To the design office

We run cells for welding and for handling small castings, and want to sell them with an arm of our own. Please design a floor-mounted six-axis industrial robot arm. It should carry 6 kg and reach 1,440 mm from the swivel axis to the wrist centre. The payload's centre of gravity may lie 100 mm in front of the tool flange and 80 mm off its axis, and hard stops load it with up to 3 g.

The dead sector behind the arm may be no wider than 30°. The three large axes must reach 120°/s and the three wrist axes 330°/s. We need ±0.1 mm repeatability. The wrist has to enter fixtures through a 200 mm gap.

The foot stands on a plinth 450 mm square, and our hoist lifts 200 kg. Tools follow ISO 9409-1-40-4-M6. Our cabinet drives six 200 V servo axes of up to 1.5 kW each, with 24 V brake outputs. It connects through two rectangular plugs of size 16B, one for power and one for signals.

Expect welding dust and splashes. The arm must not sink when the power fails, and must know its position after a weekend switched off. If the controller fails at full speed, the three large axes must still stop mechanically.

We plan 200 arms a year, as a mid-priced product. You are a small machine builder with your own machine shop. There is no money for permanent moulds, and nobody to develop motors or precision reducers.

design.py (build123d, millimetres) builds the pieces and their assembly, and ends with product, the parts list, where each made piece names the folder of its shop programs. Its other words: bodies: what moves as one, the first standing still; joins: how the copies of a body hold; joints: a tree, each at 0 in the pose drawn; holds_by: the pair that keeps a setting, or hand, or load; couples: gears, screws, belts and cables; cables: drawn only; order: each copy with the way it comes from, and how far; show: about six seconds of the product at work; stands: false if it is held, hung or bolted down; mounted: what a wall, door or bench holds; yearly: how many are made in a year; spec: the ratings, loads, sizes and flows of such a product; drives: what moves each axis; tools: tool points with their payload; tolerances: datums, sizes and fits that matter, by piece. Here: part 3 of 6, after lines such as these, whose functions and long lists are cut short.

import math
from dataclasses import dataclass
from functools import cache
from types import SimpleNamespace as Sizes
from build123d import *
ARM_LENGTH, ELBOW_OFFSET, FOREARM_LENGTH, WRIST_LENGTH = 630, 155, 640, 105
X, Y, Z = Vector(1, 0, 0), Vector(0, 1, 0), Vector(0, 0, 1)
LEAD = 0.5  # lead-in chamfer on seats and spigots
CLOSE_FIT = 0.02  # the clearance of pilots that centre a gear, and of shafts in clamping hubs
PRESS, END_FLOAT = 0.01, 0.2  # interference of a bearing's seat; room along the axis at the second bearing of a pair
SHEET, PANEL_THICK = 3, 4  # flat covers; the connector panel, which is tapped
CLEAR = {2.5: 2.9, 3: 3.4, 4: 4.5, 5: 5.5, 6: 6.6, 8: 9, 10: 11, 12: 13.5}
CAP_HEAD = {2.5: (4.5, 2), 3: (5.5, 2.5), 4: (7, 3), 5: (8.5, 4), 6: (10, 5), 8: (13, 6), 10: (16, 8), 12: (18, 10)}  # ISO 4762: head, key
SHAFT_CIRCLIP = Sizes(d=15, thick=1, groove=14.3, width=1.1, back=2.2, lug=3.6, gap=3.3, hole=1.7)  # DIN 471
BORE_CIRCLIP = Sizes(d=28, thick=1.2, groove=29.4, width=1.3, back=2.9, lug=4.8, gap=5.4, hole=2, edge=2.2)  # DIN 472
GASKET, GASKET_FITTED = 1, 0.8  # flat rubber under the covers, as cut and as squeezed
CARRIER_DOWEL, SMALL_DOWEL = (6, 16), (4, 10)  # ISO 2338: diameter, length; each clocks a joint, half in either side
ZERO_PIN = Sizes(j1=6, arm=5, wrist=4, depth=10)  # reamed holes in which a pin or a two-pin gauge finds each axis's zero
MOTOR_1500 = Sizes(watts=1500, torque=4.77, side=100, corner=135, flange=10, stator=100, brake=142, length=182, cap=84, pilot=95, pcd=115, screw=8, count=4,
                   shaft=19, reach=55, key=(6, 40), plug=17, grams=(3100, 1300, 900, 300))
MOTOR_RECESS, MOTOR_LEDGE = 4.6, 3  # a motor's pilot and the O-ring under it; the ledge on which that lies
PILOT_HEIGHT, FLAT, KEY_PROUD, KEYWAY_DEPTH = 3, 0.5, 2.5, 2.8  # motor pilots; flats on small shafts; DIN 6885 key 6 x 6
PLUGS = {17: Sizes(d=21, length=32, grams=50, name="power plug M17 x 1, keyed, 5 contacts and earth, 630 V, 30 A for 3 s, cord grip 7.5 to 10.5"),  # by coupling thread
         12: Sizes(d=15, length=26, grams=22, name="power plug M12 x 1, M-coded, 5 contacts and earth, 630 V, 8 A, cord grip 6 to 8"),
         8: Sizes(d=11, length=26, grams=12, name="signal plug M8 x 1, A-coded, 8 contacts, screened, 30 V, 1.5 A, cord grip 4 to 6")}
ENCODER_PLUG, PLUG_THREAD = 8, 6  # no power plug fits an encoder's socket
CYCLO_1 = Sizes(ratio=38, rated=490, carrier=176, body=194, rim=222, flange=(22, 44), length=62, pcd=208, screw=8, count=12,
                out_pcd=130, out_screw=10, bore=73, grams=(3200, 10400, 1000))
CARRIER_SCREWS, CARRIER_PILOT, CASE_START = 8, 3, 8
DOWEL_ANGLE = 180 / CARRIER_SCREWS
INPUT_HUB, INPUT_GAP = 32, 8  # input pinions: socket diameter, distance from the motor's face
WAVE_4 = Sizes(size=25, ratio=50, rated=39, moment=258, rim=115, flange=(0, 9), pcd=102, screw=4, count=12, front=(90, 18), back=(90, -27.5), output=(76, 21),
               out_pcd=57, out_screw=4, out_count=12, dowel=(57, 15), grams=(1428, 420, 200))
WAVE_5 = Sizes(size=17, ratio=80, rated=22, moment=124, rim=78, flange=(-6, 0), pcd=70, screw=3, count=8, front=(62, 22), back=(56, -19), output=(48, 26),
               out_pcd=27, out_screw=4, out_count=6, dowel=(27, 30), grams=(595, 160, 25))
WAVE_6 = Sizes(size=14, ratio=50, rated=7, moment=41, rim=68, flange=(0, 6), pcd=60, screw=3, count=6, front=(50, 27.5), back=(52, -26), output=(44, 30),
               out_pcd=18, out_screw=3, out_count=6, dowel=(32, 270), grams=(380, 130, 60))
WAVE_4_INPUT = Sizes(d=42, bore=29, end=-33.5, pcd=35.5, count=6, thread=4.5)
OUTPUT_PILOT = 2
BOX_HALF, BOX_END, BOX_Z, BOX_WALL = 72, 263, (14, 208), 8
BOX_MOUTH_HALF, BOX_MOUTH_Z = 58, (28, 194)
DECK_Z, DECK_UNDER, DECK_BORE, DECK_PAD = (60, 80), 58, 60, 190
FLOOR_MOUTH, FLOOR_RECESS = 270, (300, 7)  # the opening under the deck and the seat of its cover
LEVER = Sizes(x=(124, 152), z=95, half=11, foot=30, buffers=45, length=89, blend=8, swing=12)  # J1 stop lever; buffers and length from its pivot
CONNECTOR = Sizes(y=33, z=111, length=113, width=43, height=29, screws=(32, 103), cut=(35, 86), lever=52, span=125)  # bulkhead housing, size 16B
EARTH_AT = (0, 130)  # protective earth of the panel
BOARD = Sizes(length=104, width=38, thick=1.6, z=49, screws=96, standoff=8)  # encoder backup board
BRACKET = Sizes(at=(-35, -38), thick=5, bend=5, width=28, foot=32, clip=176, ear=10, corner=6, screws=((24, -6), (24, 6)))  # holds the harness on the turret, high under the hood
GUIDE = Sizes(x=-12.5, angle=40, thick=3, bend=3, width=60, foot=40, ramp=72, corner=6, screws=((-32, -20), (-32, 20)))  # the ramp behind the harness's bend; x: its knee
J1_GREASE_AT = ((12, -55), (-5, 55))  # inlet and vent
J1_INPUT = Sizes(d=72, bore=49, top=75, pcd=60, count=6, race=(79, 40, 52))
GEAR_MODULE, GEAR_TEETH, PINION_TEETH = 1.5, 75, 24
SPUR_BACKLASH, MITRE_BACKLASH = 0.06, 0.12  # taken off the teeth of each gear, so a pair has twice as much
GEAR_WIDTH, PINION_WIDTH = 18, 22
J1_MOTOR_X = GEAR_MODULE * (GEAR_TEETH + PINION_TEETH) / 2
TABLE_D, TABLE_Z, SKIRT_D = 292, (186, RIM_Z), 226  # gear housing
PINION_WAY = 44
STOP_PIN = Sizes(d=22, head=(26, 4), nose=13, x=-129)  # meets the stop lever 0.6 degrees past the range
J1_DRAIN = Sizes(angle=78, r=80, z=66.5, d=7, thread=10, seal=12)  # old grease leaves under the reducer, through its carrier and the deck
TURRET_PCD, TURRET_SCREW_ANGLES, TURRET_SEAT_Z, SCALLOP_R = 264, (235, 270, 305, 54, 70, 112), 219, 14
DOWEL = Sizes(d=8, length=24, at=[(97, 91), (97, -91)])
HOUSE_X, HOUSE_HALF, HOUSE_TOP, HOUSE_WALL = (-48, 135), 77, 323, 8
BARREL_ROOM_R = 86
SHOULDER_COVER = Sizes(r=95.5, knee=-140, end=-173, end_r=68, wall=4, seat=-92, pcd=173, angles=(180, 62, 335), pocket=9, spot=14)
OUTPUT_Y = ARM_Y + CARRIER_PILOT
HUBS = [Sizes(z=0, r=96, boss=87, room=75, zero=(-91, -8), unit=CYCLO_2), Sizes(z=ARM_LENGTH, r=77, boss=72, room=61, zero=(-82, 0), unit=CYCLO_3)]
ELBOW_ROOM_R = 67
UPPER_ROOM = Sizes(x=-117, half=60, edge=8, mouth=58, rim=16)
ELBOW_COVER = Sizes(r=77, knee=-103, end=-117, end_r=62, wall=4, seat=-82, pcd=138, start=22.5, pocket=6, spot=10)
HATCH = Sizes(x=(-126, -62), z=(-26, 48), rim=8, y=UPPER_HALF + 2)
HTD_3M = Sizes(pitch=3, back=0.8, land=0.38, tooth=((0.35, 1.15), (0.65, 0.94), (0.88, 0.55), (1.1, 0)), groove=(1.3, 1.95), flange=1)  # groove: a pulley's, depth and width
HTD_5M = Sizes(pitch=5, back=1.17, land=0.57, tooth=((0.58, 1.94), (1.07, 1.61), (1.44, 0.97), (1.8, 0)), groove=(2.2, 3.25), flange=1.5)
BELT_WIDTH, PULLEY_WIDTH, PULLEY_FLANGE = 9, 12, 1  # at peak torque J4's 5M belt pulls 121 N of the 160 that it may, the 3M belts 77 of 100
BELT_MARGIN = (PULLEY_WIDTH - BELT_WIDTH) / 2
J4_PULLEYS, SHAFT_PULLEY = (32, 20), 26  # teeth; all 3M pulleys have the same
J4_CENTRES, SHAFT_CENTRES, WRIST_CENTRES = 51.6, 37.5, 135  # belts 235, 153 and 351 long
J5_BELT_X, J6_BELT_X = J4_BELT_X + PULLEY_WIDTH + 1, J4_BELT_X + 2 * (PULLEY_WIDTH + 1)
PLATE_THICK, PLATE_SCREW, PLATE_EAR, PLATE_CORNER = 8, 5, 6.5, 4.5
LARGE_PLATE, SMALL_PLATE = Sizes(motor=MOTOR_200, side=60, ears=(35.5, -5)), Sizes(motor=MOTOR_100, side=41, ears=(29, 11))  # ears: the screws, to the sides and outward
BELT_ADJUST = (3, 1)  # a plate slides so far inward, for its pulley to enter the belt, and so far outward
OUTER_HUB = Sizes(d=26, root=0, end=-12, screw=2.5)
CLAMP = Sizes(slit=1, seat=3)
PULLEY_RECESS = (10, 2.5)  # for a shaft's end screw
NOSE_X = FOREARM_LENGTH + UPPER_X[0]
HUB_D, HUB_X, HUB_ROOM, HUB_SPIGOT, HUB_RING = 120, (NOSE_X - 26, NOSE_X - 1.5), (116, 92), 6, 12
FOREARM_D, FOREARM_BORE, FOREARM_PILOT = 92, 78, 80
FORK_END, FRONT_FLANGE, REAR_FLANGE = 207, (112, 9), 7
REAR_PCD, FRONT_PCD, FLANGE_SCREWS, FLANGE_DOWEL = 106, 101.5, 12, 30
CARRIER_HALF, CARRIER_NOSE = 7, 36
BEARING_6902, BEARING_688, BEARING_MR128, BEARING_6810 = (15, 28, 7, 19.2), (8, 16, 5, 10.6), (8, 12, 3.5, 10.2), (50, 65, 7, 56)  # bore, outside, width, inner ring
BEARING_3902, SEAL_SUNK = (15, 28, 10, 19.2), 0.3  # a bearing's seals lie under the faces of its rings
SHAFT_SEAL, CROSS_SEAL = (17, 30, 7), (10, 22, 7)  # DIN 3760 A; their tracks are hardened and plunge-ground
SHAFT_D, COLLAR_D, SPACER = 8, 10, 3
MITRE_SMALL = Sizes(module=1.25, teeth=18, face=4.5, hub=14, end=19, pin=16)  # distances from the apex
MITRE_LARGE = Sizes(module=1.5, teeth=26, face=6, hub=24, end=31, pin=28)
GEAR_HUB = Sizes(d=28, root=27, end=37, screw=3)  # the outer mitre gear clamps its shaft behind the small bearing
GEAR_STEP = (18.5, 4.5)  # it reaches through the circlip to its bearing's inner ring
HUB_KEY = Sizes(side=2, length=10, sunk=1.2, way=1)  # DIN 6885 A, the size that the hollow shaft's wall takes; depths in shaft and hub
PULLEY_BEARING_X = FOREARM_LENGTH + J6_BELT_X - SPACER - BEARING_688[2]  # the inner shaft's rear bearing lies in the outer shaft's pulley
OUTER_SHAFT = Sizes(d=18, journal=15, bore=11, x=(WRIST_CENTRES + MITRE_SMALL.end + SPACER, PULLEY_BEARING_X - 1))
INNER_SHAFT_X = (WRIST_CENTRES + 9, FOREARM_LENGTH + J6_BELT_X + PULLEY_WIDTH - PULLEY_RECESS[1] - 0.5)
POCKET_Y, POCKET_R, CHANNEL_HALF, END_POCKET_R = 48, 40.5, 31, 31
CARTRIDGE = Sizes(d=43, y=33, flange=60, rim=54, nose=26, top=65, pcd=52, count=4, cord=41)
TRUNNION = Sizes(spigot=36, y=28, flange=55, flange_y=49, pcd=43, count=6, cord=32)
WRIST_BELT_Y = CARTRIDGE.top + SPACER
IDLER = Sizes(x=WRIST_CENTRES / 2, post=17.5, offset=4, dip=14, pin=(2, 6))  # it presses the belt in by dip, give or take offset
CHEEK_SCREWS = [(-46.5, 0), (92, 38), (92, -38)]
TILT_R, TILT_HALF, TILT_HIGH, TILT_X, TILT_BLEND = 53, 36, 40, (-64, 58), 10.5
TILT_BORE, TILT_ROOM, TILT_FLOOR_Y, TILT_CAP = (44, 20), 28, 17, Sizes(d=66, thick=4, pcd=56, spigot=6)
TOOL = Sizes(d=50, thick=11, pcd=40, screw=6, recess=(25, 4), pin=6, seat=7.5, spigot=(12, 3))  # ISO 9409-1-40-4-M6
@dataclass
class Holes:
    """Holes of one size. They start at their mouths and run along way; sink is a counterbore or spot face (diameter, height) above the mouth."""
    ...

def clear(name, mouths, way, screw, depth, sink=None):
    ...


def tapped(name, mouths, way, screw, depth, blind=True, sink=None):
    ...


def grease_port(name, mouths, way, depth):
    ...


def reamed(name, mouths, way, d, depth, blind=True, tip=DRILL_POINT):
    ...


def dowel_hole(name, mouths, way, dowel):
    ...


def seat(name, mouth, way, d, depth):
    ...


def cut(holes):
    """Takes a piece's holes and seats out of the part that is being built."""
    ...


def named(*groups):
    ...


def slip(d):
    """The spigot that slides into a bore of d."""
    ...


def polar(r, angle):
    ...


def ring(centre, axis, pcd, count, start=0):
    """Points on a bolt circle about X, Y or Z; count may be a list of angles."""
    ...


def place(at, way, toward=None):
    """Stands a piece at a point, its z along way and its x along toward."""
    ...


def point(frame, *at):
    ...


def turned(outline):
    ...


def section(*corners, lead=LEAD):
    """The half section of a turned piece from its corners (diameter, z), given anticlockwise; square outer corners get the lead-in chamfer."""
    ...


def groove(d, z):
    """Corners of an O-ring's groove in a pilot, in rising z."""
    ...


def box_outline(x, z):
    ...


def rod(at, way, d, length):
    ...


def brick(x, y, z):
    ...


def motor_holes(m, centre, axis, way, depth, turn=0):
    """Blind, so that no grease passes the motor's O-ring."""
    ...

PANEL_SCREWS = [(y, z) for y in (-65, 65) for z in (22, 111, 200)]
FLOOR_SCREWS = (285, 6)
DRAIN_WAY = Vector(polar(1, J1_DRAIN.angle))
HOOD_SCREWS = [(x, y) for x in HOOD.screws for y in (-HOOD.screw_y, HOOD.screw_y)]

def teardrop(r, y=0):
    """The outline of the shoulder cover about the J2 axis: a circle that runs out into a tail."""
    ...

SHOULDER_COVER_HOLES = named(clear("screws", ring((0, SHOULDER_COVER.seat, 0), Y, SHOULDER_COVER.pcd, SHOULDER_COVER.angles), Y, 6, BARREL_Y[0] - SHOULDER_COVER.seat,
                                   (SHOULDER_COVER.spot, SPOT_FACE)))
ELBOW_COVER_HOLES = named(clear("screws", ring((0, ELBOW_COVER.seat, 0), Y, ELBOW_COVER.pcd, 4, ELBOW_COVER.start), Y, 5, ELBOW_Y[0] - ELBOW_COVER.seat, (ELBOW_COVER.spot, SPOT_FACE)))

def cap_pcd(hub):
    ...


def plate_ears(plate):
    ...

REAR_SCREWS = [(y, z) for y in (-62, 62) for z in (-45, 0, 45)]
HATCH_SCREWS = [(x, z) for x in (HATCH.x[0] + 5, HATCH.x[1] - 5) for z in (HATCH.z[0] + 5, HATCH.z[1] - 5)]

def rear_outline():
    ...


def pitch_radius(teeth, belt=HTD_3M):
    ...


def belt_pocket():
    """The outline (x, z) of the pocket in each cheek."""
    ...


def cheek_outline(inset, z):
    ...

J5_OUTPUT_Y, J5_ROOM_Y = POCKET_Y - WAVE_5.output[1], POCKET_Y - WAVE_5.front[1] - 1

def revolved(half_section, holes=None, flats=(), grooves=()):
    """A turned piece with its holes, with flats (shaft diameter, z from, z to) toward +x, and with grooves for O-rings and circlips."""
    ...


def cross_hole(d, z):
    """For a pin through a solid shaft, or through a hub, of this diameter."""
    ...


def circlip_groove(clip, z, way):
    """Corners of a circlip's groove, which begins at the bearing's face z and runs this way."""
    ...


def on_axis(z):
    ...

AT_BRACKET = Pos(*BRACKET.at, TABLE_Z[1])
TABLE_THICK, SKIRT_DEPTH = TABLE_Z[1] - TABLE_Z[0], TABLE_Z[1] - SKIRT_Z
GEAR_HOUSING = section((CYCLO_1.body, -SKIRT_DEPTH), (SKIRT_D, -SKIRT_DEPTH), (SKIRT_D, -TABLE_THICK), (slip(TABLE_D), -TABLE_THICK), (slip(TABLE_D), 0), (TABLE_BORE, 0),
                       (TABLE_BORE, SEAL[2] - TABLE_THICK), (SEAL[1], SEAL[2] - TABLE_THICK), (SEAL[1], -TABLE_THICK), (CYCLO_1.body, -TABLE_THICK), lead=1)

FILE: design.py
GEAR_HOUSING_HOLES = named(
    seat("motor pilot", (J1_MOTOR_X, 0, 0), -Z, MOTOR_1500.pilot, MOTOR_RECESS),
    seat("pinion way", (J1_MOTOR_X, 0, -MOTOR_RECESS), -Z, PINION_WAY, TABLE_THICK - MOTOR_RECESS),
    motor_holes(MOTOR_1500, (J1_MOTOR_X, 0, 0), Z, -Z, 12),
    tapped("turret screws", ring(on_axis(0), Z, TURRET_PCD, TURRET_SCREW_ANGLES), -Z, 12, TABLE_THICK, False),
    Holes("dowels", [(x, y, 0) for x, y in DOWEL.at], -Z, DOWEL.d, DOWEL.length / 2, "ream", True),
    grease_port("grease plugs", [(x, y, 0) for x, y in J1_GREASE_AT], -Z, TABLE_THICK),
    reamed("stop pin", [(STOP_PIN.x, 0, 0)], -Z, STOP_PIN.d, TABLE_THICK, False),
    tapped("bracket screws", [point(AT_BRACKET, x, y, -TABLE_Z[1]) for x, y in BRACKET.screws], -Z, 5, 10),
    tapped("case screws", ring(on_axis(-SKIRT_DEPTH), Z, CYCLO_1.pcd, CYCLO_1.count), Z, CYCLO_1.screw, 16))


def make_gear_housing():
    return revolved(GEAR_HOUSING, GEAR_HOUSING_HOLES)


STOP_SHANK, STOP_END = STOP_PIN.d - CLOSE_FIT, -TABLE_THICK - STOP_PIN.nose
STOP_TIP = STOP_SHANK - 2 * STOP_PIN.nose * math.tan(math.radians(LEVER.swing))
STOP_PIN_SECTION = section((0, STOP_END), (STOP_TIP, STOP_END), (STOP_SHANK, -TABLE_THICK), (STOP_SHANK, 0), (STOP_PIN.head[0], 0), STOP_PIN.head, (0, STOP_PIN.head[1]))


def make_stop_pin():  # hardened; the turret shuts its head in, and its nose tapers as the lever swings, so that this bears close under the table
    return revolved(STOP_PIN_SECTION)


def tip_d(teeth):
    return GEAR_MODULE * (teeth + 2)


def tooth_gap(module, teeth, backlash, steps=4):
    """One flank of an involute gap from root to tip, as (radius, half angle of the gap)."""
    pitch_r, pressure = module * teeth / 2, math.radians(20)
    base_r, root_r = pitch_r * math.cos(pressure), pitch_r - 1.25 * module
    involute = lambda r: math.tan(a := math.acos(min(base_r / r, 1))) - a
    radii = [root_r + (2.25 * module + 0.2) * k / steps for k in range(steps + 1)]
    return [(r, (math.pi * module / 2 + backlash) / (2 * pitch_r) + involute(r) - involute(pitch_r)) for r in radii]


def spur_gaps(teeth, z, width):
    flank = [Vector(r * math.cos(a), r * math.sin(a), z) for r, a in tooth_gap(GEAR_MODULE, teeth, SPUR_BACKLASH)]
    other = [Vector(p.X, -p.Y, z) for p in flank]
    gap = Solid.extrude(Face(Wire([Edge.make_spline(flank), Edge.make_line(flank[-1], other[-1]), Edge.make_spline(other), Edge.make_line(other[0], flank[0])])), Z * width)
    return [Rot(0, 0, 360 * k / teeth) * gap for k in range(teeth)]


CENTRE_GEAR = section((J1_INPUT.d, 0), (tip_d(GEAR_TEETH), 0), (tip_d(GEAR_TEETH), GEAR_WIDTH), (J1_INPUT.bore, GEAR_WIDTH), (J1_INPUT.bore, OUTPUT_PILOT), (J1_INPUT.d, OUTPUT_PILOT))
CENTRE_GEAR_HOLES = named(clear("screws", ring(on_axis(GEAR_WIDTH), Z, J1_INPUT.pcd, J1_INPUT.count), -Z, 5, GEAR_WIDTH - OUTPUT_PILOT))


def make_centre_gear():
    with BuildPart() as gear:
        add(revolved(CENTRE_GEAR, CENTRE_GEAR_HOLES))
        add(spur_gaps(GEAR_TEETH, 0, GEAR_WIDTH), mode=Mode.SUBTRACT)
    return gear.part


PINION_END, PINION_HUB, SET_SCREW_Z = MOTOR_1500.reach + 2, 31, 20  # from the motor's face
PINION_TEETH_Z = PINION_END - PINION_WIDTH
J1_PINION = section((MOTOR_1500.shaft, INPUT_GAP), (PINION_HUB, INPUT_GAP), (PINION_HUB, PINION_TEETH_Z), (tip_d(PINION_TEETH), PINION_TEETH_Z),
                    (tip_d(PINION_TEETH), PINION_END), (MOTOR_1500.shaft, PINION_END))
PINION_HOLES = named(tapped("set screw", [(-PINION_HUB / 2, 0, SET_SCREW_Z)], X, 6, PINION_HUB / 2 - 6, False))


def keyway(m, z0, z1):
    return brick((0, m.shaft / 2 + KEYWAY_DEPTH), (-m.key[0] / 2, m.key[0] / 2), (z0, z1))


def make_j1_pinion():
    with BuildPart() as pinion:
        add(revolved(J1_PINION, PINION_HOLES))
        add(spur_gaps(PINION_TEETH, PINION_TEETH_Z, PINION_WIDTH), mode=Mode.SUBTRACT)
        add(keyway(MOTOR_1500, 0, PINION_END), mode=Mode.SUBTRACT)
    return pinion.part


HUB_LENGTH, HUB_WEB = HUB_X[1] - HUB_X[0], NOSE_X - WAVE_4.output[1] - HUB_X[0]
BEARING_LIP = BEARING_6902[1] - 4
FOREARM_HUB = section((BEARING_6902[1], -HUB_SPIGOT), (slip(FOREARM_PILOT), -HUB_SPIGOT), (slip(FOREARM_PILOT), 0), (HUB_D, 0), (HUB_D, HUB_LENGTH), (HUB_ROOM[0], HUB_LENGTH),
                      (HUB_ROOM[0], HUB_RING), (HUB_ROOM[1], HUB_RING), (HUB_ROOM[1], HUB_WEB + OUTPUT_PILOT), (WAVE_4.output[0], HUB_WEB + OUTPUT_PILOT), (WAVE_4.output[0], HUB_WEB),
                      (BEARING_6902[1], HUB_WEB))  # the outer shaft's rear bearing floats in the bore
FOREARM_HUB_HOLES = named(clear("output screws", ring(on_axis(-HUB_SPIGOT), Z, WAVE_4.out_pcd, WAVE_4.out_count), Z, WAVE_4.out_screw, HUB_WEB + HUB_SPIGOT),
                          tapped("tube screws", ring(on_axis(0), Z, REAR_PCD, FLANGE_SCREWS, 15), Z, 5, HUB_RING, False),
                          dowel_hole("output dowel", ring(on_axis(HUB_WEB), Z, WAVE_4.dowel[0], 1, -WAVE_4.dowel[1]), -Z, SMALL_DOWEL),
                          dowel_hole("tube dowel", ring(on_axis(0), Z, REAR_PCD, 1, FLANGE_DOWEL), Z, SMALL_DOWEL),
                          reamed("zero pin", [(HUB_D / 2, 0, HUB_RING / 2)], -X, ZERO_PIN.wrist, ZERO_PIN.depth / 2))


def make_forearm_hub():
    return revolved(FOREARM_HUB, FOREARM_HUB_HOLES)


TUBE_END = HUB_X[0] - FORK_END
WAIST = (FRONT_FLANGE[1], TUBE_END - REAR_FLANGE)
FOREARM_TUBE = section((FOREARM_PILOT, 0), (FRONT_FLANGE[0], 0), (FRONT_FLANGE[0], WAIST[0]), (FOREARM_D, WAIST[0]), (FOREARM_D, WAIST[1]), (HUB_D, WAIST[1]), (HUB_D, TUBE_END),
                       (FOREARM_PILOT, TUBE_END), (FOREARM_PILOT, TUBE_END - CARRIER_HALF), (FOREARM_BORE, TUBE_END - CARRIER_HALF), (FOREARM_BORE, CARRIER_HALF),
                       (FOREARM_PILOT, CARRIER_HALF), lead=0.4)
FOREARM_TUBE_HOLES = named(clear("fork screws", ring(on_axis(WAIST[0]), Z, FRONT_PCD, FLANGE_SCREWS, 15), -Z, 4, FRONT_FLANGE[1]),
                           clear("hub screws", ring(on_axis(WAIST[1]), Z, REAR_PCD, FLANGE_SCREWS, 15), Z, 5, REAR_FLANGE),
                           reamed("fork dowel", ring(on_axis(WAIST[0]), Z, FRONT_PCD, 1, FLANGE_DOWEL), -Z, SMALL_DOWEL[0], FRONT_FLANGE[1], False),
                           reamed("hub dowel", ring(on_axis(WAIST[1]), Z, REAR_PCD, 1, FLANGE_DOWEL), Z, SMALL_DOWEL[0], REAR_FLANGE, False))


def make_forearm_tube():
    return revolved(FOREARM_TUBE, FOREARM_TUBE_HOLES)


SHAFT_BEARING_X = (WRIST_CENTRES + GEAR_HUB.end + GEAR_STEP[1], HUB_X[0] - HUB_SPIGOT + 2)  # the front one locates the outer shaft, between a lip and a circlip
CARRIER_SEAT, SEAL_FLOOR = SHAFT_BEARING_X[0] - FORK_END, CARRIER_HALF - SHAFT_SEAL[2]
CARRIER_FRONT = CARRIER_SEAT - BORE_CIRCLIP.width - BORE_CIRCLIP.edge
BEARING_CARRIER = section((BEARING_6902[1] - PRESS, CARRIER_FRONT), (CARRIER_NOSE, CARRIER_FRONT), (CARRIER_NOSE, -CARRIER_HALF), (slip(FOREARM_PILOT), -CARRIER_HALF),
                          (slip(FOREARM_PILOT), CARRIER_HALF), (SHAFT_SEAL[1], CARRIER_HALF), (SHAFT_SEAL[1], SEAL_FLOOR), (BEARING_LIP, SEAL_FLOOR),
                          (BEARING_LIP, CARRIER_SEAT + BEARING_6902[2]), (BEARING_6902[1] - PRESS, CARRIER_SEAT + BEARING_6902[2]))
CARRIER_GROOVE, CARRIER_CLIP_GROOVE = groove(slip(FOREARM_PILOT), -CARRIER_HALF / 2), circlip_groove(BORE_CIRCLIP, CARRIER_SEAT, -1)


def make_bearing_carrier():  # its lip seal and O-ring close the fork's grease room toward the forearm
    return revolved(BEARING_CARRIER, grooves=[CARRIER_GROOVE, CARRIER_CLIP_GROOVE])


OUTER_LENGTH = OUTER_SHAFT.x[1] - OUTER_SHAFT.x[0]
OUTER_STEPS = [x - OUTER_SHAFT.x[0] for x in (SHAFT_BEARING_X[0] + BEARING_6902[2], FORK_END + CARRIER_HALF + 2, SHAFT_BEARING_X[1])]  # front shoulder, end of the seal's seat, rear shoulder
OUTER_SEATS = [(OUTER_STEPS[0] - BEARING_6902[2], OUTER_STEPS[0]), (OUTER_STEPS[2], OUTER_STEPS[2] + BEARING_6902[2])]
OUTER_TRACK = [FORK_END + x - OUTER_SHAFT.x[0] for x in (SEAL_FLOOR, CARRIER_HALF)]  # under the lip seal
OUTER_CLIP_GROOVE = circlip_groove(SHAFT_CIRCLIP, OUTER_SEATS[1][1], 1)
OUTER_KEYS = [x + (hub.root + hub.end) / 2 - OUTER_SHAFT.x[0] for x, hub in ((WRIST_CENTRES, GEAR_HUB), (FOREARM_LENGTH + J5_BELT_X, OUTER_HUB))]
AT_KEYS = [place((OUTER_SHAFT.journal / 2 - HUB_KEY.sunk, 0, z), X, Z) for z in OUTER_KEYS]
SMALL_BEARING_SEAT = BEARING_MR128[1] - PRESS


def outer_section(tight=OUTER_SHAFT.journal + PRESS):
    """The bearings slide along the ends, and are tight only on their seats."""
    end, (front, rear) = OUTER_SHAFT.journal - CLOSE_FIT, OUTER_SEATS
    return section((SMALL_BEARING_SEAT, 0), (end, 0), (end, front[0] - LEAD), (tight, front[0]), (tight, front[1]), (SHAFT_SEAL[0], front[1]), (SHAFT_SEAL[0], OUTER_STEPS[1]),
                   (OUTER_SHAFT.d, OUTER_STEPS[1]), (OUTER_SHAFT.d, rear[0]), (tight, rear[0]), (tight, rear[1]), (end, rear[1] + LEAD), (end, OUTER_LENGTH),
                   (OUTER_SHAFT.bore, OUTER_LENGTH), (OUTER_SHAFT.bore, BEARING_MR128[2]), (SMALL_BEARING_SEAT, BEARING_MR128[2]), lead=0.3)


def make_hub_key():
    with BuildPart() as key:
        with BuildSketch():
            SlotOverall(HUB_KEY.length, HUB_KEY.side)
        extrude(amount=HUB_KEY.side)
    return key.part


def make_outer_shaft():  # drives J5; its keys lie in closed seats under the hubs
    blank, key = revolved(outer_section(), grooves=[OUTER_CLIP_GROOVE]), make_hub_key()
    with BuildPart() as shaft:
        add(blank)
        add([at * key for at in AT_KEYS], mode=Mode.SUBTRACT)
    return shaft.part


INNER_LENGTH = INNER_SHAFT_X[1] - INNER_SHAFT_X[0]
INNER_STEPS = [x - INNER_SHAFT_X[0] for x in (OUTER_SHAFT.x[0] + BEARING_MR128[2], PULLEY_BEARING_X)]
INNER_SECTION = section((0, 0), (SHAFT_D, 0), (SHAFT_D, INNER_STEPS[0]), (COLLAR_D, INNER_STEPS[0]), (COLLAR_D, INNER_STEPS[1]), (SHAFT_D, INNER_STEPS[1]), (SHAFT_D, INNER_LENGTH),
                        (0, INNER_LENGTH), lead=0.3)
INNER_FLATS = [(SHAFT_D, INNER_STEPS[1] + BEARING_688[2] + SPACER - 0.5, INNER_LENGTH)]
INNER_HOLES = named(cross_hole(SHAFT_D, WRIST_CENTRES + MITRE_SMALL.pin - INNER_SHAFT_X[0]), tapped("end screw", [on_axis(INNER_LENGTH)], -Z, 4, 9))


def make_inner_shaft():  # drives J6
    return revolved(INNER_SECTION, INNER_HOLES, INNER_FLATS)


SHAFT_END = WRIST_BELT_Y + PULLEY_WIDTH - PULLEY_RECESS[1] - 0.5
END_SCREW, PULLEY_FLAT = tapped("end screw", [on_axis(SHAFT_END)], -Z, 4, 9), (SHAFT_D, WRIST_BELT_Y - 0.5, SHAFT_END)
CROSS_TRACK = (CARTRIDGE.y, CARTRIDGE.y + CROSS_SEAL[2])  # under the lip seal
CROSS_BEARINGS = (CROSS_TRACK[1] + 1, CARTRIDGE.top - BEARING_688[2])


def cross_shaft(gear):
    """Section, holes and flat of a cross shaft, z from its mitre gear's apex. The gear lies against the collar, on which the lip seal runs."""
    start = gear.end - (10 if gear is MITRE_SMALL else 14)
    return (section((0, start), (SHAFT_D, start), (SHAFT_D, gear.end), (COLLAR_D, gear.end), (COLLAR_D, CROSS_BEARINGS[0]), (SHAFT_D, CROSS_BEARINGS[0]), (SHAFT_D, SHAFT_END), (0, SHAFT_END), lead=0.3),
            named(END_SCREW, cross_hole(SHAFT_D, gear.pin)), [PULLEY_FLAT])


def make_j5_cross_shaft():
    return revolved(*cross_shaft(MITRE_LARGE))


def make_j6_cross_shaft():
    return revolved(*cross_shaft(MITRE_SMALL))


CROSS_LIP, LIP_Z = 13, (CROSS_BEARINGS[0] + BEARING_688[2], CROSS_BEARINGS[1] - END_FLOAT)


def bearing_seats(start):
    """The bore of a cartridge, from its top: a sliding seat with room behind the bearing, the lip, the locating bearing's tight seat, and the lip seal's seat."""
    tight, seal_floor = BEARING_688[1] - PRESS, CARTRIDGE.y + CROSS_SEAL[2]
    return [(BEARING_688[1], CARTRIDGE.top), (BEARING_688[1], LIP_Z[1]), (CROSS_LIP, LIP_Z[1]), (CROSS_LIP, LIP_Z[0]), (tight, LIP_Z[0]), (tight, seal_floor), (CROSS_SEAL[1], seal_floor), (CROSS_SEAL[1], start)]


NOSE_CORNERS = [(CARTRIDGE.nose, CARTRIDGE.rim), (CARTRIDGE.nose, CARTRIDGE.top)]
CARTRIDGE_SECTION = section((slip(CARTRIDGE.d), CARTRIDGE.y), (slip(CARTRIDGE.d), POCKET_Y), (CARTRIDGE.flange, POCKET_Y), (CARTRIDGE.flange, CARTRIDGE.rim), *NOSE_CORNERS,
                            *bearing_seats(CARTRIDGE.y), lead=0.4)
CARTRIDGE_HOLES = named(clear("screws", ring(on_axis(CARTRIDGE.rim - 3), Z, CARTRIDGE.pcd, CARTRIDGE.count, 45), -Z, 3, CARTRIDGE.rim - 3 - POCKET_Y, (6, 3)))
TRUNNION_SECTION = section((slip(TRUNNION.spigot), TRUNNION.y), (slip(TRUNNION.spigot), TILT_HALF), (BEARING_6810[0] + PRESS, TILT_HALF), (BEARING_6810[0] + PRESS, TRUNNION.flange_y),
                           (TRUNNION.flange, TRUNNION.flange_y), (TRUNNION.flange, CARTRIDGE.rim), *NOSE_CORNERS, *bearing_seats(TRUNNION.y), lead=0.4)
TRUNNION_HOLES = named(clear("screws", ring(on_axis(CARTRIDGE.rim - 4), Z, TRUNNION.pcd, TRUNNION.count), -Z, 3, CARTRIDGE.rim - 4 - TILT_HALF, (6, 4)))
CARTRIDGE_GROOVE, TRUNNION_GROOVE = groove(slip(CARTRIDGE.d), CARTRIDGE.cord), groove(slip(TRUNNION.spigot), TRUNNION.cord)


def make_cartridge():
    return revolved(CARTRIDGE_SECTION, CARTRIDGE_HOLES, grooves=[CARTRIDGE_GROOVE])


def make_trunnion():
    return revolved(TRUNNION_SECTION, TRUNNION_HOLES, grooves=[TRUNNION_GROOVE])


def bush_section(length):
    return [(SHAFT_D / 2 + 0.05, 0), (COLLAR_D / 2, 0), (COLLAR_D / 2, length), (SHAFT_D / 2 + 0.05, length)]


SLEEVE_Z = CROSS_BEARINGS[0] + BEARING_688[2]
SLEEVE_LENGTH = CROSS_BEARINGS[1] - SLEEVE_Z


def make_spacer():
    return revolved(bush_section(SPACER))


def make_bearing_sleeve():  # takes the end screw's force from inner ring to inner ring, past the balls
    return revolved(bush_section(SLEEVE_LENGTH))


IDLER_SEAT = WRIST_BELT_Y + (PULLEY_WIDTH - BEARING_3902[2]) / 2 - POCKET_Y
IDLER_TOP = IDLER_SEAT + BEARING_3902[2]
IDLER_SECTION = section((0, 0), (IDLER.post, 0), (IDLER.post, IDLER_SEAT), (BEARING_3902[0] + PRESS, IDLER_SEAT), (BEARING_3902[0] + PRESS, IDLER_TOP), (0, IDLER_TOP), lead=0.3)
IDLER_HOLES = named(clear("screw", [(IDLER.offset, 0, IDLER_TOP)], -Z, 4, IDLER_TOP), Holes("pin hole", [(-IDLER.offset, 0, IDLER_TOP)], -Z, *IDLER.pin, blind=True))


def make_idler_post():  # an eccentric: a pin in its small hole turns it and tightens the belt, and its screw clamps it
    return revolved(IDLER_SECTION, IDLER_HOLES)


TILT_CAP_SECTION = section((0, -TILT_CAP.spigot), (slip(TILT_BORE[0]), -TILT_CAP.spigot), (slip(TILT_BORE[0]), 0), (TILT_CAP.d, 0), (TILT_CAP.d, TILT_CAP.thick), (0, TILT_CAP.thick), lead=1)
TILT_CAP_HOLES = named(clear("screws", ring(on_axis(TILT_CAP.thick), Z, TILT_CAP.pcd, 4, 45), -Z, 3, TILT_CAP.thick),
                       tapped("grease plug", [on_axis(TILT_CAP.thick)], -Z, 6, TILT_CAP.thick + TILT_CAP.spigot, False))
TILT_CAP_GROOVE = groove(slip(TILT_BORE[0]), -TILT_CAP.spigot / 2)


def make_tilt_cap():
    return revolved(TILT_CAP_SECTION, TILT_CAP_HOLES, grooves=[TILT_CAP_GROOVE])


TOOL_SECTION = section((0, -TOOL.spigot[1]), (slip(TOOL.spigot[0]), -TOOL.spigot[1]), (slip(TOOL.spigot[0]), 0), (TOOL.d, 0), (TOOL.d, TOOL.thick), (TOOL.recess[0], TOOL.thick),
                       (TOOL.recess[0], TOOL.thick - TOOL.recess[1]), (0, TOOL.thick - TOOL.recess[1]))
TOOL_HOLES = named(clear("output screws", ring(on_axis(TOOL.thick - TOOL.seat), Z, WAVE_6.out_pcd, WAVE_6.out_count), -Z, 3, TOOL.thick - TOOL.seat, (6, TOOL.seat - TOOL.recess[1])),
                   tapped("tool threads", ring(on_axis(TOOL.thick), Z, TOOL.pcd, 4, 45), -Z, TOOL.screw, TOOL.thick, False),
                   Holes("tool pin", ring(on_axis(TOOL.thick), Z, TOOL.pcd, 1, 90), -Z, TOOL.pin, TOOL.thick, "ream"),
                   dowel_hole("output dowel", ring(on_axis(0), Z, WAVE_6.dowel[0], WAVE_6.dowel[1:]), Z, SMALL_DOWEL))


def make_tool_flange():  # ISO 9409-1-40-4-M6
    return revolved(TOOL_SECTION, TOOL_HOLES)


# ================================================================ Flat pieces
def flat_piece(outline, thick, holes):
    with BuildPart() as piece:
        extrude(outline, amount=thick)
        cut(holes)
    return piece.part


def sheet_holes(name, points, screw, thick=SHEET):
    return clear(name, [(p[0], p[1], thick) for p in map(tuple, points)], -Z, screw, thick)


def plate_holes(plate):
    m = plate.motor
    return named(seat("pilot", on_axis(0), Z, m.pilot, PLATE_THICK), tapped("motor screws", ring(on_axis(0), Z, m.pcd, m.count, 45), Z, m.screw, PLATE_THICK, False))


def plate_slots(plate):
    inward, outward = BELT_ADJUST
    return [Pos(x, y + (inward - outward) / 2) * SlotCenterToCenter(inward + outward, CLEAR[PLATE_SCREW], rotation=90).face() for x, y in plate_ears(plate)]


def plate_outline(plate):
    (x, y), (inward, outward), half = plate.ears, BELT_ADJUST, plate.side / 2
    with BuildSketch() as outline:
        Rectangle(plate.side, plate.side)
        Polygon(*box_outline((-x - PLATE_EAR, x + PLATE_EAR), (y - outward - PLATE_EAR, min(y + inward + PLATE_EAR, half))), align=None)
        fillet(outline.vertices(), PLATE_CORNER)
    return outline.sketch


def motor_plate(plate):
    blank, slots = flat_piece(plate_outline(plate), PLATE_THICK, plate_holes(plate)), plate_slots(plate)
    with BuildPart() as piece:
        add(blank)
        extrude(slots, amount=PLATE_THICK, mode=Mode.SUBTRACT)
    return piece.part


def make_motor_plate():  # for J5 and J6
    return motor_plate(SMALL_PLATE)


def make_j4_motor_plate():
    return motor_plate(LARGE_PLATE)


CONNECTOR_SCREWS = [(i * CONNECTOR.screws[0] / 2, k * CONNECTOR.screws[1] / 2) for i in (-1, 1) for k in (-1, 1)]
STANDOFF_D = 4.2
PANEL_HOLES = named(sheet_holes("screws", PANEL_SCREWS, 5, PANEL_THICK),
                    tapped("connector screws", [(way * CONNECTOR.y + y, CONNECTOR.z + z, PANEL_THICK) for way in (-1, 1) for y, z in CONNECTOR_SCREWS], -Z, 4, PANEL_THICK, False),
                    tapped("earth screw", [(*EARTH_AT, PANEL_THICK)], -Z, 4, PANEL_THICK, False),
                    Holes("standoffs", [(way * BOARD.screws / 2, BOARD.z, PANEL_THICK) for way in (-1, 1)], -Z, STANDOFF_D, PANEL_THICK, "ream"))


def panel_blank():
    return Pos(0, sum(BOX_Z) / 2) * RectangleRounded(2 * BOX_HALF, BOX_Z[1] - BOX_Z[0] - 2, 3)


def panel_outline():
    blank = panel_blank()
    with BuildSketch() as outline:
        add(blank)
        with Locations((-CONNECTOR.y, CONNECTOR.z), (CONNECTOR.y, CONNECTOR.z)):
            RectangleRounded(*CONNECTOR.cut, 2, mode=Mode.SUBTRACT)
    return outline.sketch


def make_connector_panel():
    return flat_piece(panel_outline(), PANEL_THICK, PANEL_HOLES)


FLOOR_HOLES = named(sheet_holes("screws", ring(on_axis(0), Z, *FLOOR_SCREWS, 30), 5))


def floor_outline():
    return Circle(FLOOR_RECESS[0] / 2 - 1)


def make_floor_cover():
    return flat_piece(floor_outline(), SHEET, FLOOR_HOLES)


AT_GUIDE = place((GUIDE.x, 0, DECK_UNDER), -Z)
GUIDE_HOLES = named(sheet_holes("screws", GUIDE.screws, 5, GUIDE.thick))


def make_harness_guide():  # keeps the harness from bulging, which would tighten its bend
    thick, (x, z), (dx, dz) = GUIDE.thick, polar(GUIDE.ramp, GUIDE.angle), polar(GUIDE.thick, GUIDE.angle + 90)
    crook = (-thick * math.tan(math.radians(GUIDE.angle / 2)), thick)
    with BuildPart() as guide:
        with BuildSketch(Plane.XZ) as side:
            Polygon((-GUIDE.foot, 0), (0, 0), (x, z), (x + dx, z + dz), crook, (-GUIDE.foot, thick), align=None)
            fillet(side.vertices().sort_by_distance(crook)[0], GUIDE.bend)
            fillet(side.vertices().sort_by_distance((0, 0))[0], GUIDE.bend + thick)
        extrude(amount=GUIDE.width / 2, both=True)
        fillet(guide.edges().filter_by(lambda edge: math.isclose(edge.length, thick)), GUIDE.corner)
        cut(GUIDE_HOLES)
    return guide.part


CAP_HOLES = [named(sheet_holes("screws", ring(on_axis(0), Z, cap_pcd(hub), 4, 45), 5)) for hub in HUBS]


def cap_outline(hub):
    return Circle(hub.boss - 0.5)


def make_shoulder_cap():
    return flat_piece(cap_outline(HUBS[0]), SHEET, CAP_HOLES[0])


def make_elbow_cap():
    return flat_piece(cap_outline(HUBS[1]), SHEET, CAP_HOLES[1])


HATCH_HOLES = named(sheet_holes("screws", [(x, -z) for x, z in HATCH_SCREWS], 4))


def hatch_outline(inset=0):
    return Pos(sum(HATCH.x) / 2, -sum(HATCH.z) / 2) * RectangleRounded(HATCH.x[1] - HATCH.x[0] - 2 * inset, HATCH.z[1] - HATCH.z[0] - 2 * inset, 6)


def make_belt_hatch():
    return flat_piece(hatch_outline(), SHEET, HATCH_HOLES)


BOARD_CELLS = [(-36, way * 9.2) for way in (1, -1)]  # the plus pins of the two AA holders
BOARD_PLUGS = [(x, y) for x in (33, 40.5) for y in (13, 1, -11)]  # a socket for each encoder's pair
BOARD_HOLES = named(Holes("screws", [(way * BOARD.screws / 2, 0, BOARD.thick) for way in (-1, 1)], -Z, 3.2, BOARD.thick),
                    Holes("cell holders", [(x + u, y + v, BOARD.thick) for x, y in BOARD_CELLS for u, v in ((2.75, 6), (49.25, -6))], -Z, 2.65, BOARD.thick))


def board_outline():
    return RectangleRounded(BOARD.length, BOARD.width, 2)


def make_battery_board():
    return flat_piece(board_outline(), BOARD.thick, BOARD_HOLES)


# ================================================================ Gaskets: each has its cover's outline, less the opening under it
def gasket_outline(outline, opening, screws, screw, boss=0):
    with BuildSketch() as gasket:
        add(outline)
        add(opening, mode=Mode.SUBTRACT)
        with Locations(*screws):
            if boss:
                Circle(boss)
        add(outline, mode=Mode.INTERSECT)
        with Locations(*screws):
            Circle(CLEAR[screw] / 2, mode=Mode.SUBTRACT)
    return gasket.sketch


def panel_gasket():
    return gasket_outline(panel_blank(), Pos(0, sum(BOX_MOUTH_Z) / 2) * RectangleRounded(2 * BOX_MOUTH_HALF, BOX_MOUTH_Z[1] - BOX_MOUTH_Z[0], 4), PANEL_SCREWS, 5)


def floor_gasket():
    return gasket_outline(floor_outline(), Circle(FLOOR_MOUTH / 2), [(m.X, m.Y) for m in FLOOR_HOLES["screws"].mouths], 5)


def hood_gasket():
    outline, opening = (Pos(sum(HOUSE_X) / 2, 0) * RectangleRounded(HOUSE_X[1] - HOUSE_X[0] - 2 * wall, 2 * (HOUSE_HALF - wall), r) for wall, r in ((0, 7), (HOUSE_WALL, 10)))
    return gasket_outline(outline, opening, HOOD_SCREWS, 5, 7)


def shoulder_gasket():
    return gasket_outline(Rot(-90, 0, 0) * teardrop(SHOULDER_COVER.r), Circle(BARREL_ROOM_R), [(m.X, m.Z) for m in SHOULDER_COVER_HOLES["screws"].mouths], 6, 8)

def elbow_gasket():
    return gasket_outline(Circle(ELBOW_COVER.r), Circle(ELBOW_ROOM_R), [(m.X, m.Z) for m in ELBOW_COVER_HOLES["screws"].mouths], 5, 6.5)


def rear_gasket():
    return gasket_outline(rear_outline(), RectangleRounded(2 * UPPER_ROOM.mouth, 2 * UPPER_ROOM.half, UPPER_ROOM.edge), REAR_SCREWS, 4, 4)


def hatch_gasket():
    return gasket_outline(hatch_outline(), hatch_outline(HATCH.rim), [(m.X, m.Y) for m in HATCH_HOLES["screws"].mouths], 4)


def cheek_gasket():
    return gasket_outline(Face(cheek_outline(0, 0)), belt_pocket(), CHEEK_SCREWS, 4)


def make_panel_gasket():
    return flat_piece(panel_gasket(), GASKET, {})


def make_floor_gasket():
    return flat_piece(floor_gasket(), GASKET, {})


def make_hood_gasket():
    return flat_piece(hood_gasket(), GASKET, {})


def make_shoulder_gasket():
    return flat_piece(shoulder_gasket(), GASKET, {})


def make_elbow_gasket():
    return flat_piece(elbow_gasket(), GASKET, {})


def make_rear_gasket():
    return flat_piece(rear_gasket(), GASKET, {})


def make_hatch_gasket():
    return flat_piece(hatch_gasket(), GASKET, {})


def make_cheek_gasket():
    return flat_piece(cheek_gasket(), GASKET, {})


# ================================================================ Bought units: servo motors, the flange's face on z = 0 and the shaft toward +z
def flange_holes(m):
    return clear("flange", ring(on_axis(-m.flange), Z, m.pcd, m.count, 45), Z, m.screw, m.flange)


def motor_section(m, z, relieved=True):
    with BuildSketch(Plane.XY.offset(z)) as outline:
        Rectangle(m.side, m.side)
        Circle(m.corner / 2, mode=Mode.INTERSECT)
        if relieved:
            with PolarLocations(m.pcd / 2 + 5, 4, 45):
                SlotCenterToCenter(10, CAP_HEAD[m.screw][0] + 2, mode=Mode.SUBTRACT)
    return outline.sketch


def sockets(m):
    """Where the power and the encoder plug seat, the way that their cables leave, and their threads."""
    d, sides = PLUGS[m.plug].d, ((-1, m.plug), (1, ENCODER_PLUG))
    if m.key:
        return [(Vector(m.side / 2 + d / 2 + 1, side * (d / 2 + 3), 8 - m.brake + d), Z, size) for side, size in sides]
    return [(Vector(-side * (d / 2 + 3), 0, -m.length), -Z, size) for side, size in sides]


def make_stator(m):
    with BuildPart() as stator:
        extrude(motor_section(m, 0, False), amount=-m.flange)
        extrude(motor_section(m, -m.flange), amount=m.flange - m.stator)
        add(turned(section((0, 0), (m.pilot - CLOSE_FIT, 0), (m.pilot - CLOSE_FIT, PILOT_HEIGHT), (0, PILOT_HEIGHT))))
        add([rod(on_axis(-m.stator), Z, m.shaft + 0.1, m.length), rod(on_axis(-m.stator), Z, m.side / 2 + 0.6, m.stator - m.flange - 4)], mode=Mode.SUBTRACT)
        add(flange_holes(m).solids(), mode=Mode.SUBTRACT)
    return stator.part


def make_brake(m):
    with BuildPart() as brake:
        extrude(motor_section(m, -m.stator), amount=m.stator - m.brake)
        add(rod(on_axis(-m.brake), Z, m.shaft + 0.1, m.length), mode=Mode.SUBTRACT)
        for at, way, size in sockets(m) * bool(m.key):
            d = PLUGS[size].d
            add(brick((m.side / 2 - 1, at.X + d / 2), (at.Y - d / 2, at.Y + d / 2), (at.Z - d, at.Z)))
            add(rod(at, way, size, PLUG_THREAD))
    return brake.part


def make_encoder(m):
    with BuildPart() as encoder:
        add(turned(section((0, -m.length), (m.cap, -m.length), (m.cap, -m.brake), (0, -m.brake), lead=2)))
        add(rod(on_axis(-m.brake - 8), Z, m.shaft + 0.1, 8), mode=Mode.SUBTRACT)
        for at, way, size in sockets(m) * (not m.key):
            add(rod(at, way, size, PLUG_THREAD))
    return encoder.part


def make_rotor(m):
    d, drum, end = m.shaft - 0.01, (0.3 - m.stator, -m.flange - 4.3), -m.brake - 7
    with BuildPart() as rotor:
        add(turned(section((0, end), (d, end), (d, drum[0]), (m.side / 2, drum[0]), (m.side / 2, drum[1]), (d, drum[1]), (d, m.reach), (0, m.reach))))
        if m.key:
            with BuildSketch(Plane.YZ):
                with Locations((0, m.reach - 2 - m.key[1] / 2)):
                    SlotOverall(m.key[1], m.key[0] - 0.02, rotation=90)
            extrude(amount=m.shaft / 2 + KEY_PROUD)
        else:
            add(brick((m.shaft / 2 - FLAT, m.shaft), (-m.shaft, m.shaft), (PILOT_HEIGHT + 1, m.reach)), mode=Mode.SUBTRACT)
    return rotor.part


def make_plug(thread):
    d, length = PLUGS[thread].d, PLUGS[thread].length
    return revolved(section((thread, 0), (d, 0), (d, length / 2), (d - 2, length / 2), (d - 3, length), (0, length), (0, PLUG_THREAD), (thread, PLUG_THREAD)))


# ================================================================ Bought units: reducers
def case_holes(unit):
    return clear("case", ring(on_axis(unit.flange[0]), Z, unit.pcd, unit.count), Z, unit.screw, unit.flange[1] - unit.flange[0])


def carrier_holes(unit):
    return tapped("carrier", ring(on_axis(0), Z, unit.out_pcd, CARRIER_SCREWS), Z, unit.out_screw, 2 * unit.out_screw + 2)


def carrier_dowel_hole(unit):
    return dowel_hole("dowel", ring(on_axis(0), Z, unit.out_pcd, 1, DOWEL_ANGLE), Z, CARRIER_DOWEL)


def cord_z(unit):
    return unit.flange[1] + 8


def make_cyclo_case(u):
    bore, race, body = u.carrier + 0.2, u.carrier + 8.2, u.body - CLOSE_FIT
    return revolved(section((bore, CASE_START), (body, CASE_START), (body, u.flange[0]), (u.rim, u.flange[0]), (u.rim, u.flange[1]), (body, u.flange[1]), *groove(body, cord_z(u)),
                            (body, u.length), (bore, u.length), (bore, u.flange[1] + 0.1), (race, u.flange[1] + 0.1), (race, u.flange[0] - 0.1), (bore, u.flange[0] - 0.1), lead=0.3),
                    named(case_holes(u)))


def make_cyclo_carrier(u):
    d, race = slip(u.carrier), u.carrier + 8
    wide, low, high = J1_INPUT.race
    hollow = [(u.bore, high + 0.1), (wide + 0.1, high + 0.1), (wide + 0.1, low - 0.1), (u.bore, low - 0.1), (u.bore, 10), (J1_INPUT.bore, 10), (J1_INPUT.bore, 0)]
    inside = [(u.bore, u.length)] + (hollow if u is CYCLO_1 else [(u.bore, 0)])
    grease_way = Holes("grease way", [DRAIN_WAY * J1_DRAIN.r], Z, J1_DRAIN.d, u.length)  # between the discs and out at a crank's bearing
    return revolved(section((d, 0), (d, u.flange[0]), (race, u.flange[0]), (race, u.flange[1]), (d, u.flange[1]), (d, u.length), *inside),
                    named(carrier_holes(u), carrier_dowel_hole(u), *[grease_way] * (u is CYCLO_1)))


J1_INPUT_HOLES = tapped("gear", ring(on_axis(J1_INPUT.top), Z, J1_INPUT.pcd, J1_INPUT.count), -Z, 5, 11)


def make_j1_input():
    d, (wide, low, high) = J1_INPUT.d - CLOSE_FIT, J1_INPUT.race
    return revolved(section((J1_INPUT.bore, 10.2), (d, 10.2), (d, low), (wide, low), (wide, high), (d, high), (d, J1_INPUT.top), (J1_INPUT.bore, J1_INPUT.top)), named(J1_INPUT_HOLES))


def input_set_screw(m):
    return tapped("set screw", [(-INPUT_HUB / 2, 0, SET_SCREW_Z)], X, 6, INPUT_HUB / 2 - 6, False)


def make_input_pinion(m, motor_y):
    """The reducer's keyed input gear, z from the motor's face."""
    socket, end = m.reach + 6, OUTPUT_Y - motor_y - 4
    with BuildPart() as pinion:
        add(turned(section((m.shaft, INPUT_GAP), (INPUT_HUB, INPUT_GAP), (INPUT_HUB, socket), (18, socket), (18, end), (0, end), (0, m.reach), (m.shaft, m.reach))))
        add([keyway(m, 0, m.reach), *input_set_screw(m).solids()], mode=Mode.SUBTRACT)
    return pinion.part


WAVE_OUTPUT_THICK, WAVE_CORD_Z = 10, -8


def wave_flange_holes(u):
    mouth, way = (u.flange[0], Z) if u is WAVE_5 else (u.flange[1], -Z)
    return clear("flange", ring(on_axis(mouth), Z, u.pcd, u.count, 30 * (u is WAVE_6)), way, u.screw, u.flange[1] - u.flange[0])


def wave_output_holes(u):
    return tapped("output", ring(on_axis(u.output[1]), Z, u.out_pcd, u.out_count), -Z, u.out_screw, WAVE_OUTPUT_THICK, False)


def wave_dowel_hole(u):
    return dowel_hole("dowel", ring(on_axis(u.output[1]), Z, u.dowel[0], u.dowel[1:]), -Z, SMALL_DOWEL)


def make_wave_housing(u):
    front, back, floor = slip(u.front[0]), slip(u.back[0]), u.output[1] - WAVE_OUTPUT_THICK - 0.1
    bore = (WAVE_4_INPUT.d if u is WAVE_4 else COLLAR_D) + 0.1
    return revolved(section((bore, u.back[1]), (back, u.back[1]), *groove(back, WAVE_CORD_Z) * (u is not WAVE_5), (back, u.flange[0]), (u.rim, u.flange[0]), (u.rim, u.flange[1]), (front, u.flange[1]),
                            (front, u.front[1]), (u.output[0] + 0.1, u.front[1]), (u.output[0] + 0.1, floor), (bore, floor), lead=0.3), named(wave_flange_holes(u)))


def make_wave_output(u):
    d, top, low = slip(u.output[0]), u.output[1], u.output[1] - WAVE_OUTPUT_THICK
    recess = top - TOOL.spigot[1] - 1
    inside = [(WAVE_4_INPUT.bore, top), (WAVE_4_INPUT.bore, low)] if u is WAVE_4 else [(TOOL.spigot[0], top), (TOOL.spigot[0], recess), (0, recess), (0, low)]
    return revolved(section((d, low), (d, top), *inside, lead=0.3), named(wave_output_holes(u), wave_dowel_hole(u)))


J4_INPUT_HOLES = tapped("pulley", ring(on_axis(WAVE_4_INPUT.end), Z, WAVE_4_INPUT.pcd, WAVE_4_INPUT.count), Z, 3, WAVE_4_INPUT.thread)


def make_j4_input():
    i, top = WAVE_4_INPUT, WAVE_4.output[1] - WAVE_OUTPUT_THICK - 0.2
    return revolved(section((i.bore, i.end), (i.d, i.end), (i.d, top), (i.bore, top), lead=0.3), named(J4_INPUT_HOLES))


def make_j5_input():
    """z from the wrist centre, outward."""
    start = J5_OUTPUT_Y + WAVE_OUTPUT_THICK + 0.2
    return revolved(section((0, start), (COLLAR_D, start), (COLLAR_D, WRIST_BELT_Y), (SHAFT_D, WRIST_BELT_Y), (SHAFT_D, SHAFT_END), (0, SHAFT_END), lead=0.3),
                    named(END_SCREW), [(SHAFT_D, WRIST_BELT_Y, SHAFT_END)])


def make_j6_input():
    """z from the wrist centre, toward the tool."""
    start, shoulder, end = MITRE_SMALL.end - 10, MITRE_SMALL.end, WAVE_6.output[1] - TILT_X[0] - WAVE_OUTPUT_THICK - 0.2
    return revolved(section((0, start), (SHAFT_D, start), (SHAFT_D, shoulder), (COLLAR_D, shoulder), (COLLAR_D, end), (0, end), lead=0.3), named(cross_hole(SHAFT_D, MITRE_SMALL.pin)))


# ================================================================ Bought drive parts
def clamp_holes(bore, hub):
    x, z = -bore / 2 - hub.screw, (hub.root + hub.end) / 2
    return named(clear("screw", [(x, CLAMP.seat, z)], -Y, hub.screw, CLAMP.seat, (2 * hub.screw, hub.d / 2)), tapped("thread", [(x, -CLAMP.slit / 2, z)], -Y, hub.screw, hub.d / 2, False))


def clamp_cuts(bore, hub):
    """A slit along a hub, one across its root that frees half of it, and the holes of the screw that draws it shut."""
    way = math.copysign(1, hub.end - hub.root)
    return [brick((-hub.d, 0), (-CLAMP.slit / 2, CLAMP.slit / 2), sorted((hub.root, hub.root + way * hub.d))), brick((-hub.d, hub.d), (0, hub.d), sorted((hub.root, hub.root + way * CLAMP.slit / 2))),
            *[hole for holes in clamp_holes(bore, hub).values() for hole in holes.solids()]]


def hub_blank(hub):
    return rod(on_axis(min(hub.root, hub.end)), Z, hub.d, abs(hub.end - hub.root))


def hub_keyway():
    return brick((0, OUTER_SHAFT.journal / 2 + HUB_KEY.way), (-HUB_KEY.side / 2, HUB_KEY.side / 2), (-50, 50))


def make_mitre_gear(g, bore):
    """A straight mitre gear: its apex at the origin, its hub toward +z, a tooth toward +x. On a solid shaft it is drilled and reamed for its pin; on the hollow one it is keyed and clamped."""
    hollow = bore == OUTER_SHAFT.journal
    (step, long), clamp = GEAR_STEP, GEAR_HUB
    hub = [(clamp.d / 2, clamp.end), (step / 2, clamp.end), (step / 2, clamp.end + long)] if hollow else [(g.hub / 2, g.end)]
    pitch_r, s = g.module * g.teeth / 2, math.sqrt(0.5)
    cone = pitch_r / s
    toe = 1 - g.face / cone
    on_cone = lambda h, k: (k * (pitch_r + h * s), k * (pitch_r - h * s))
    heel_root, toe_root = on_cone(-1.25 * g.module, 1), on_cone(-1.25 * g.module - 0.3, toe)
    flank = [(r * math.cos(a) - cone, r * math.sin(a)) for r, a in tooth_gap(g.module, g.teeth / s, MITRE_BACKLASH)]
    corners = flank + [(h, -w) for h, w in flank[::-1]]
    gap = Solid.make_loft([Wire.make_polygon([(on_cone(h, k)[0], k * w, on_cone(h, k)[1]) for h, w in corners]) for k in (toe - 0.05, 1.05)], ruled=True)
    with BuildPart() as gear:
        with BuildSketch(Plane.XZ):
            Polygon((bore / 2, toe_root[1]), toe_root, on_cone(g.module, toe), on_cone(g.module, 1), (heel_root[0] - 0.5, heel_root[1] + 0.5), (hub[0][0], heel_root[1] + 0.5),
                    *hub, (bore / 2, hub[-1][1]), align=None)
        revolve(axis=Axis.Z)
        add([Rot(0, 0, 360 * (k + 0.5) / g.teeth) * gap for k in range(g.teeth)], mode=Mode.SUBTRACT)
        add([hub_keyway(), *clamp_cuts(bore, clamp)] if hollow else cross_hole(g.hub, g.pin).solids(), mode=Mode.SUBTRACT)
    return gear.part


J4_PULLEY_SEAT = 6.5
J4_PULLEY_HOLES = clear("screws", ring(on_axis(J4_PULLEY_SEAT), Z, WAVE_4_INPUT.pcd, WAVE_4_INPUT.count), -Z, 3, J4_PULLEY_SEAT, (6, PULLEY_WIDTH - J4_PULLEY_SEAT))


def make_pulley(teeth, bore, belt=HTD_3M, flat=False, flanged=True, bosses=(), hollows=()):
    """A timing pulley on z = 0. Those on the motors have no flanges but a coned end, so that they slide into their belts."""
    r, flange_r = pitch_radius(teeth, belt) - belt.land, pitch_radius(teeth, belt) + belt.flange
    with BuildPart() as pulley:
        with BuildSketch():
            Circle(r)
            with PolarLocations(r, teeth):
                SlotOverall(2 * belt.groove[0], belt.groove[1], mode=Mode.SUBTRACT)
        extrude(amount=PULLEY_WIDTH)
        if flanged:
            add([rod(on_axis(z), Z, 2 * flange_r, PULLEY_FLANGE) for z in (0, PULLEY_WIDTH - PULLEY_FLANGE)])
        else:
            add(turned([(r - BELT_MARGIN, 0), (r + 1, 0), (r + 1, BELT_MARGIN + 1)]), mode=Mode.SUBTRACT)
        for boss in bosses:
            add(boss)
        with BuildSketch():
            Circle(bore / 2)
            if flat:
                with Locations((bore - FLAT + 0.01, 0)):
                    Rectangle(bore, bore, mode=Mode.SUBTRACT)
        extrude(amount=40, both=True, mode=Mode.SUBTRACT)
        for hollow in hollows:
            add(hollow, mode=Mode.SUBTRACT)
    return pulley.part


def make_j4_pulley():
    """Its rim is a pilot round the reducer's input, and the shafts of J5 and J6 go in through its bore with their pulleys."""
    rim = rod(on_axis(0), -Z, 2 * (pitch_radius(J4_PULLEYS[0], HTD_5M) + HTD_5M.flange), OUTPUT_PILOT)
    return make_pulley(J4_PULLEYS[0], WAVE_4_INPUT.bore, HTD_5M, bosses=[rim], hollows=[rod(on_axis(0), -Z, WAVE_4_INPUT.d + CLOSE_FIT, OUTPUT_PILOT), *J4_PULLEY_HOLES.solids()])


def make_motor_pulley(teeth, bore, hub, belt=HTD_3M):
    """A slit hub clamps it on the motor's shaft, and its bore has the shaft's flat."""
    return make_pulley(teeth, bore, belt, flat=True, flanged=False, bosses=[hub_blank(hub)], hollows=clamp_cuts(bore, hub))
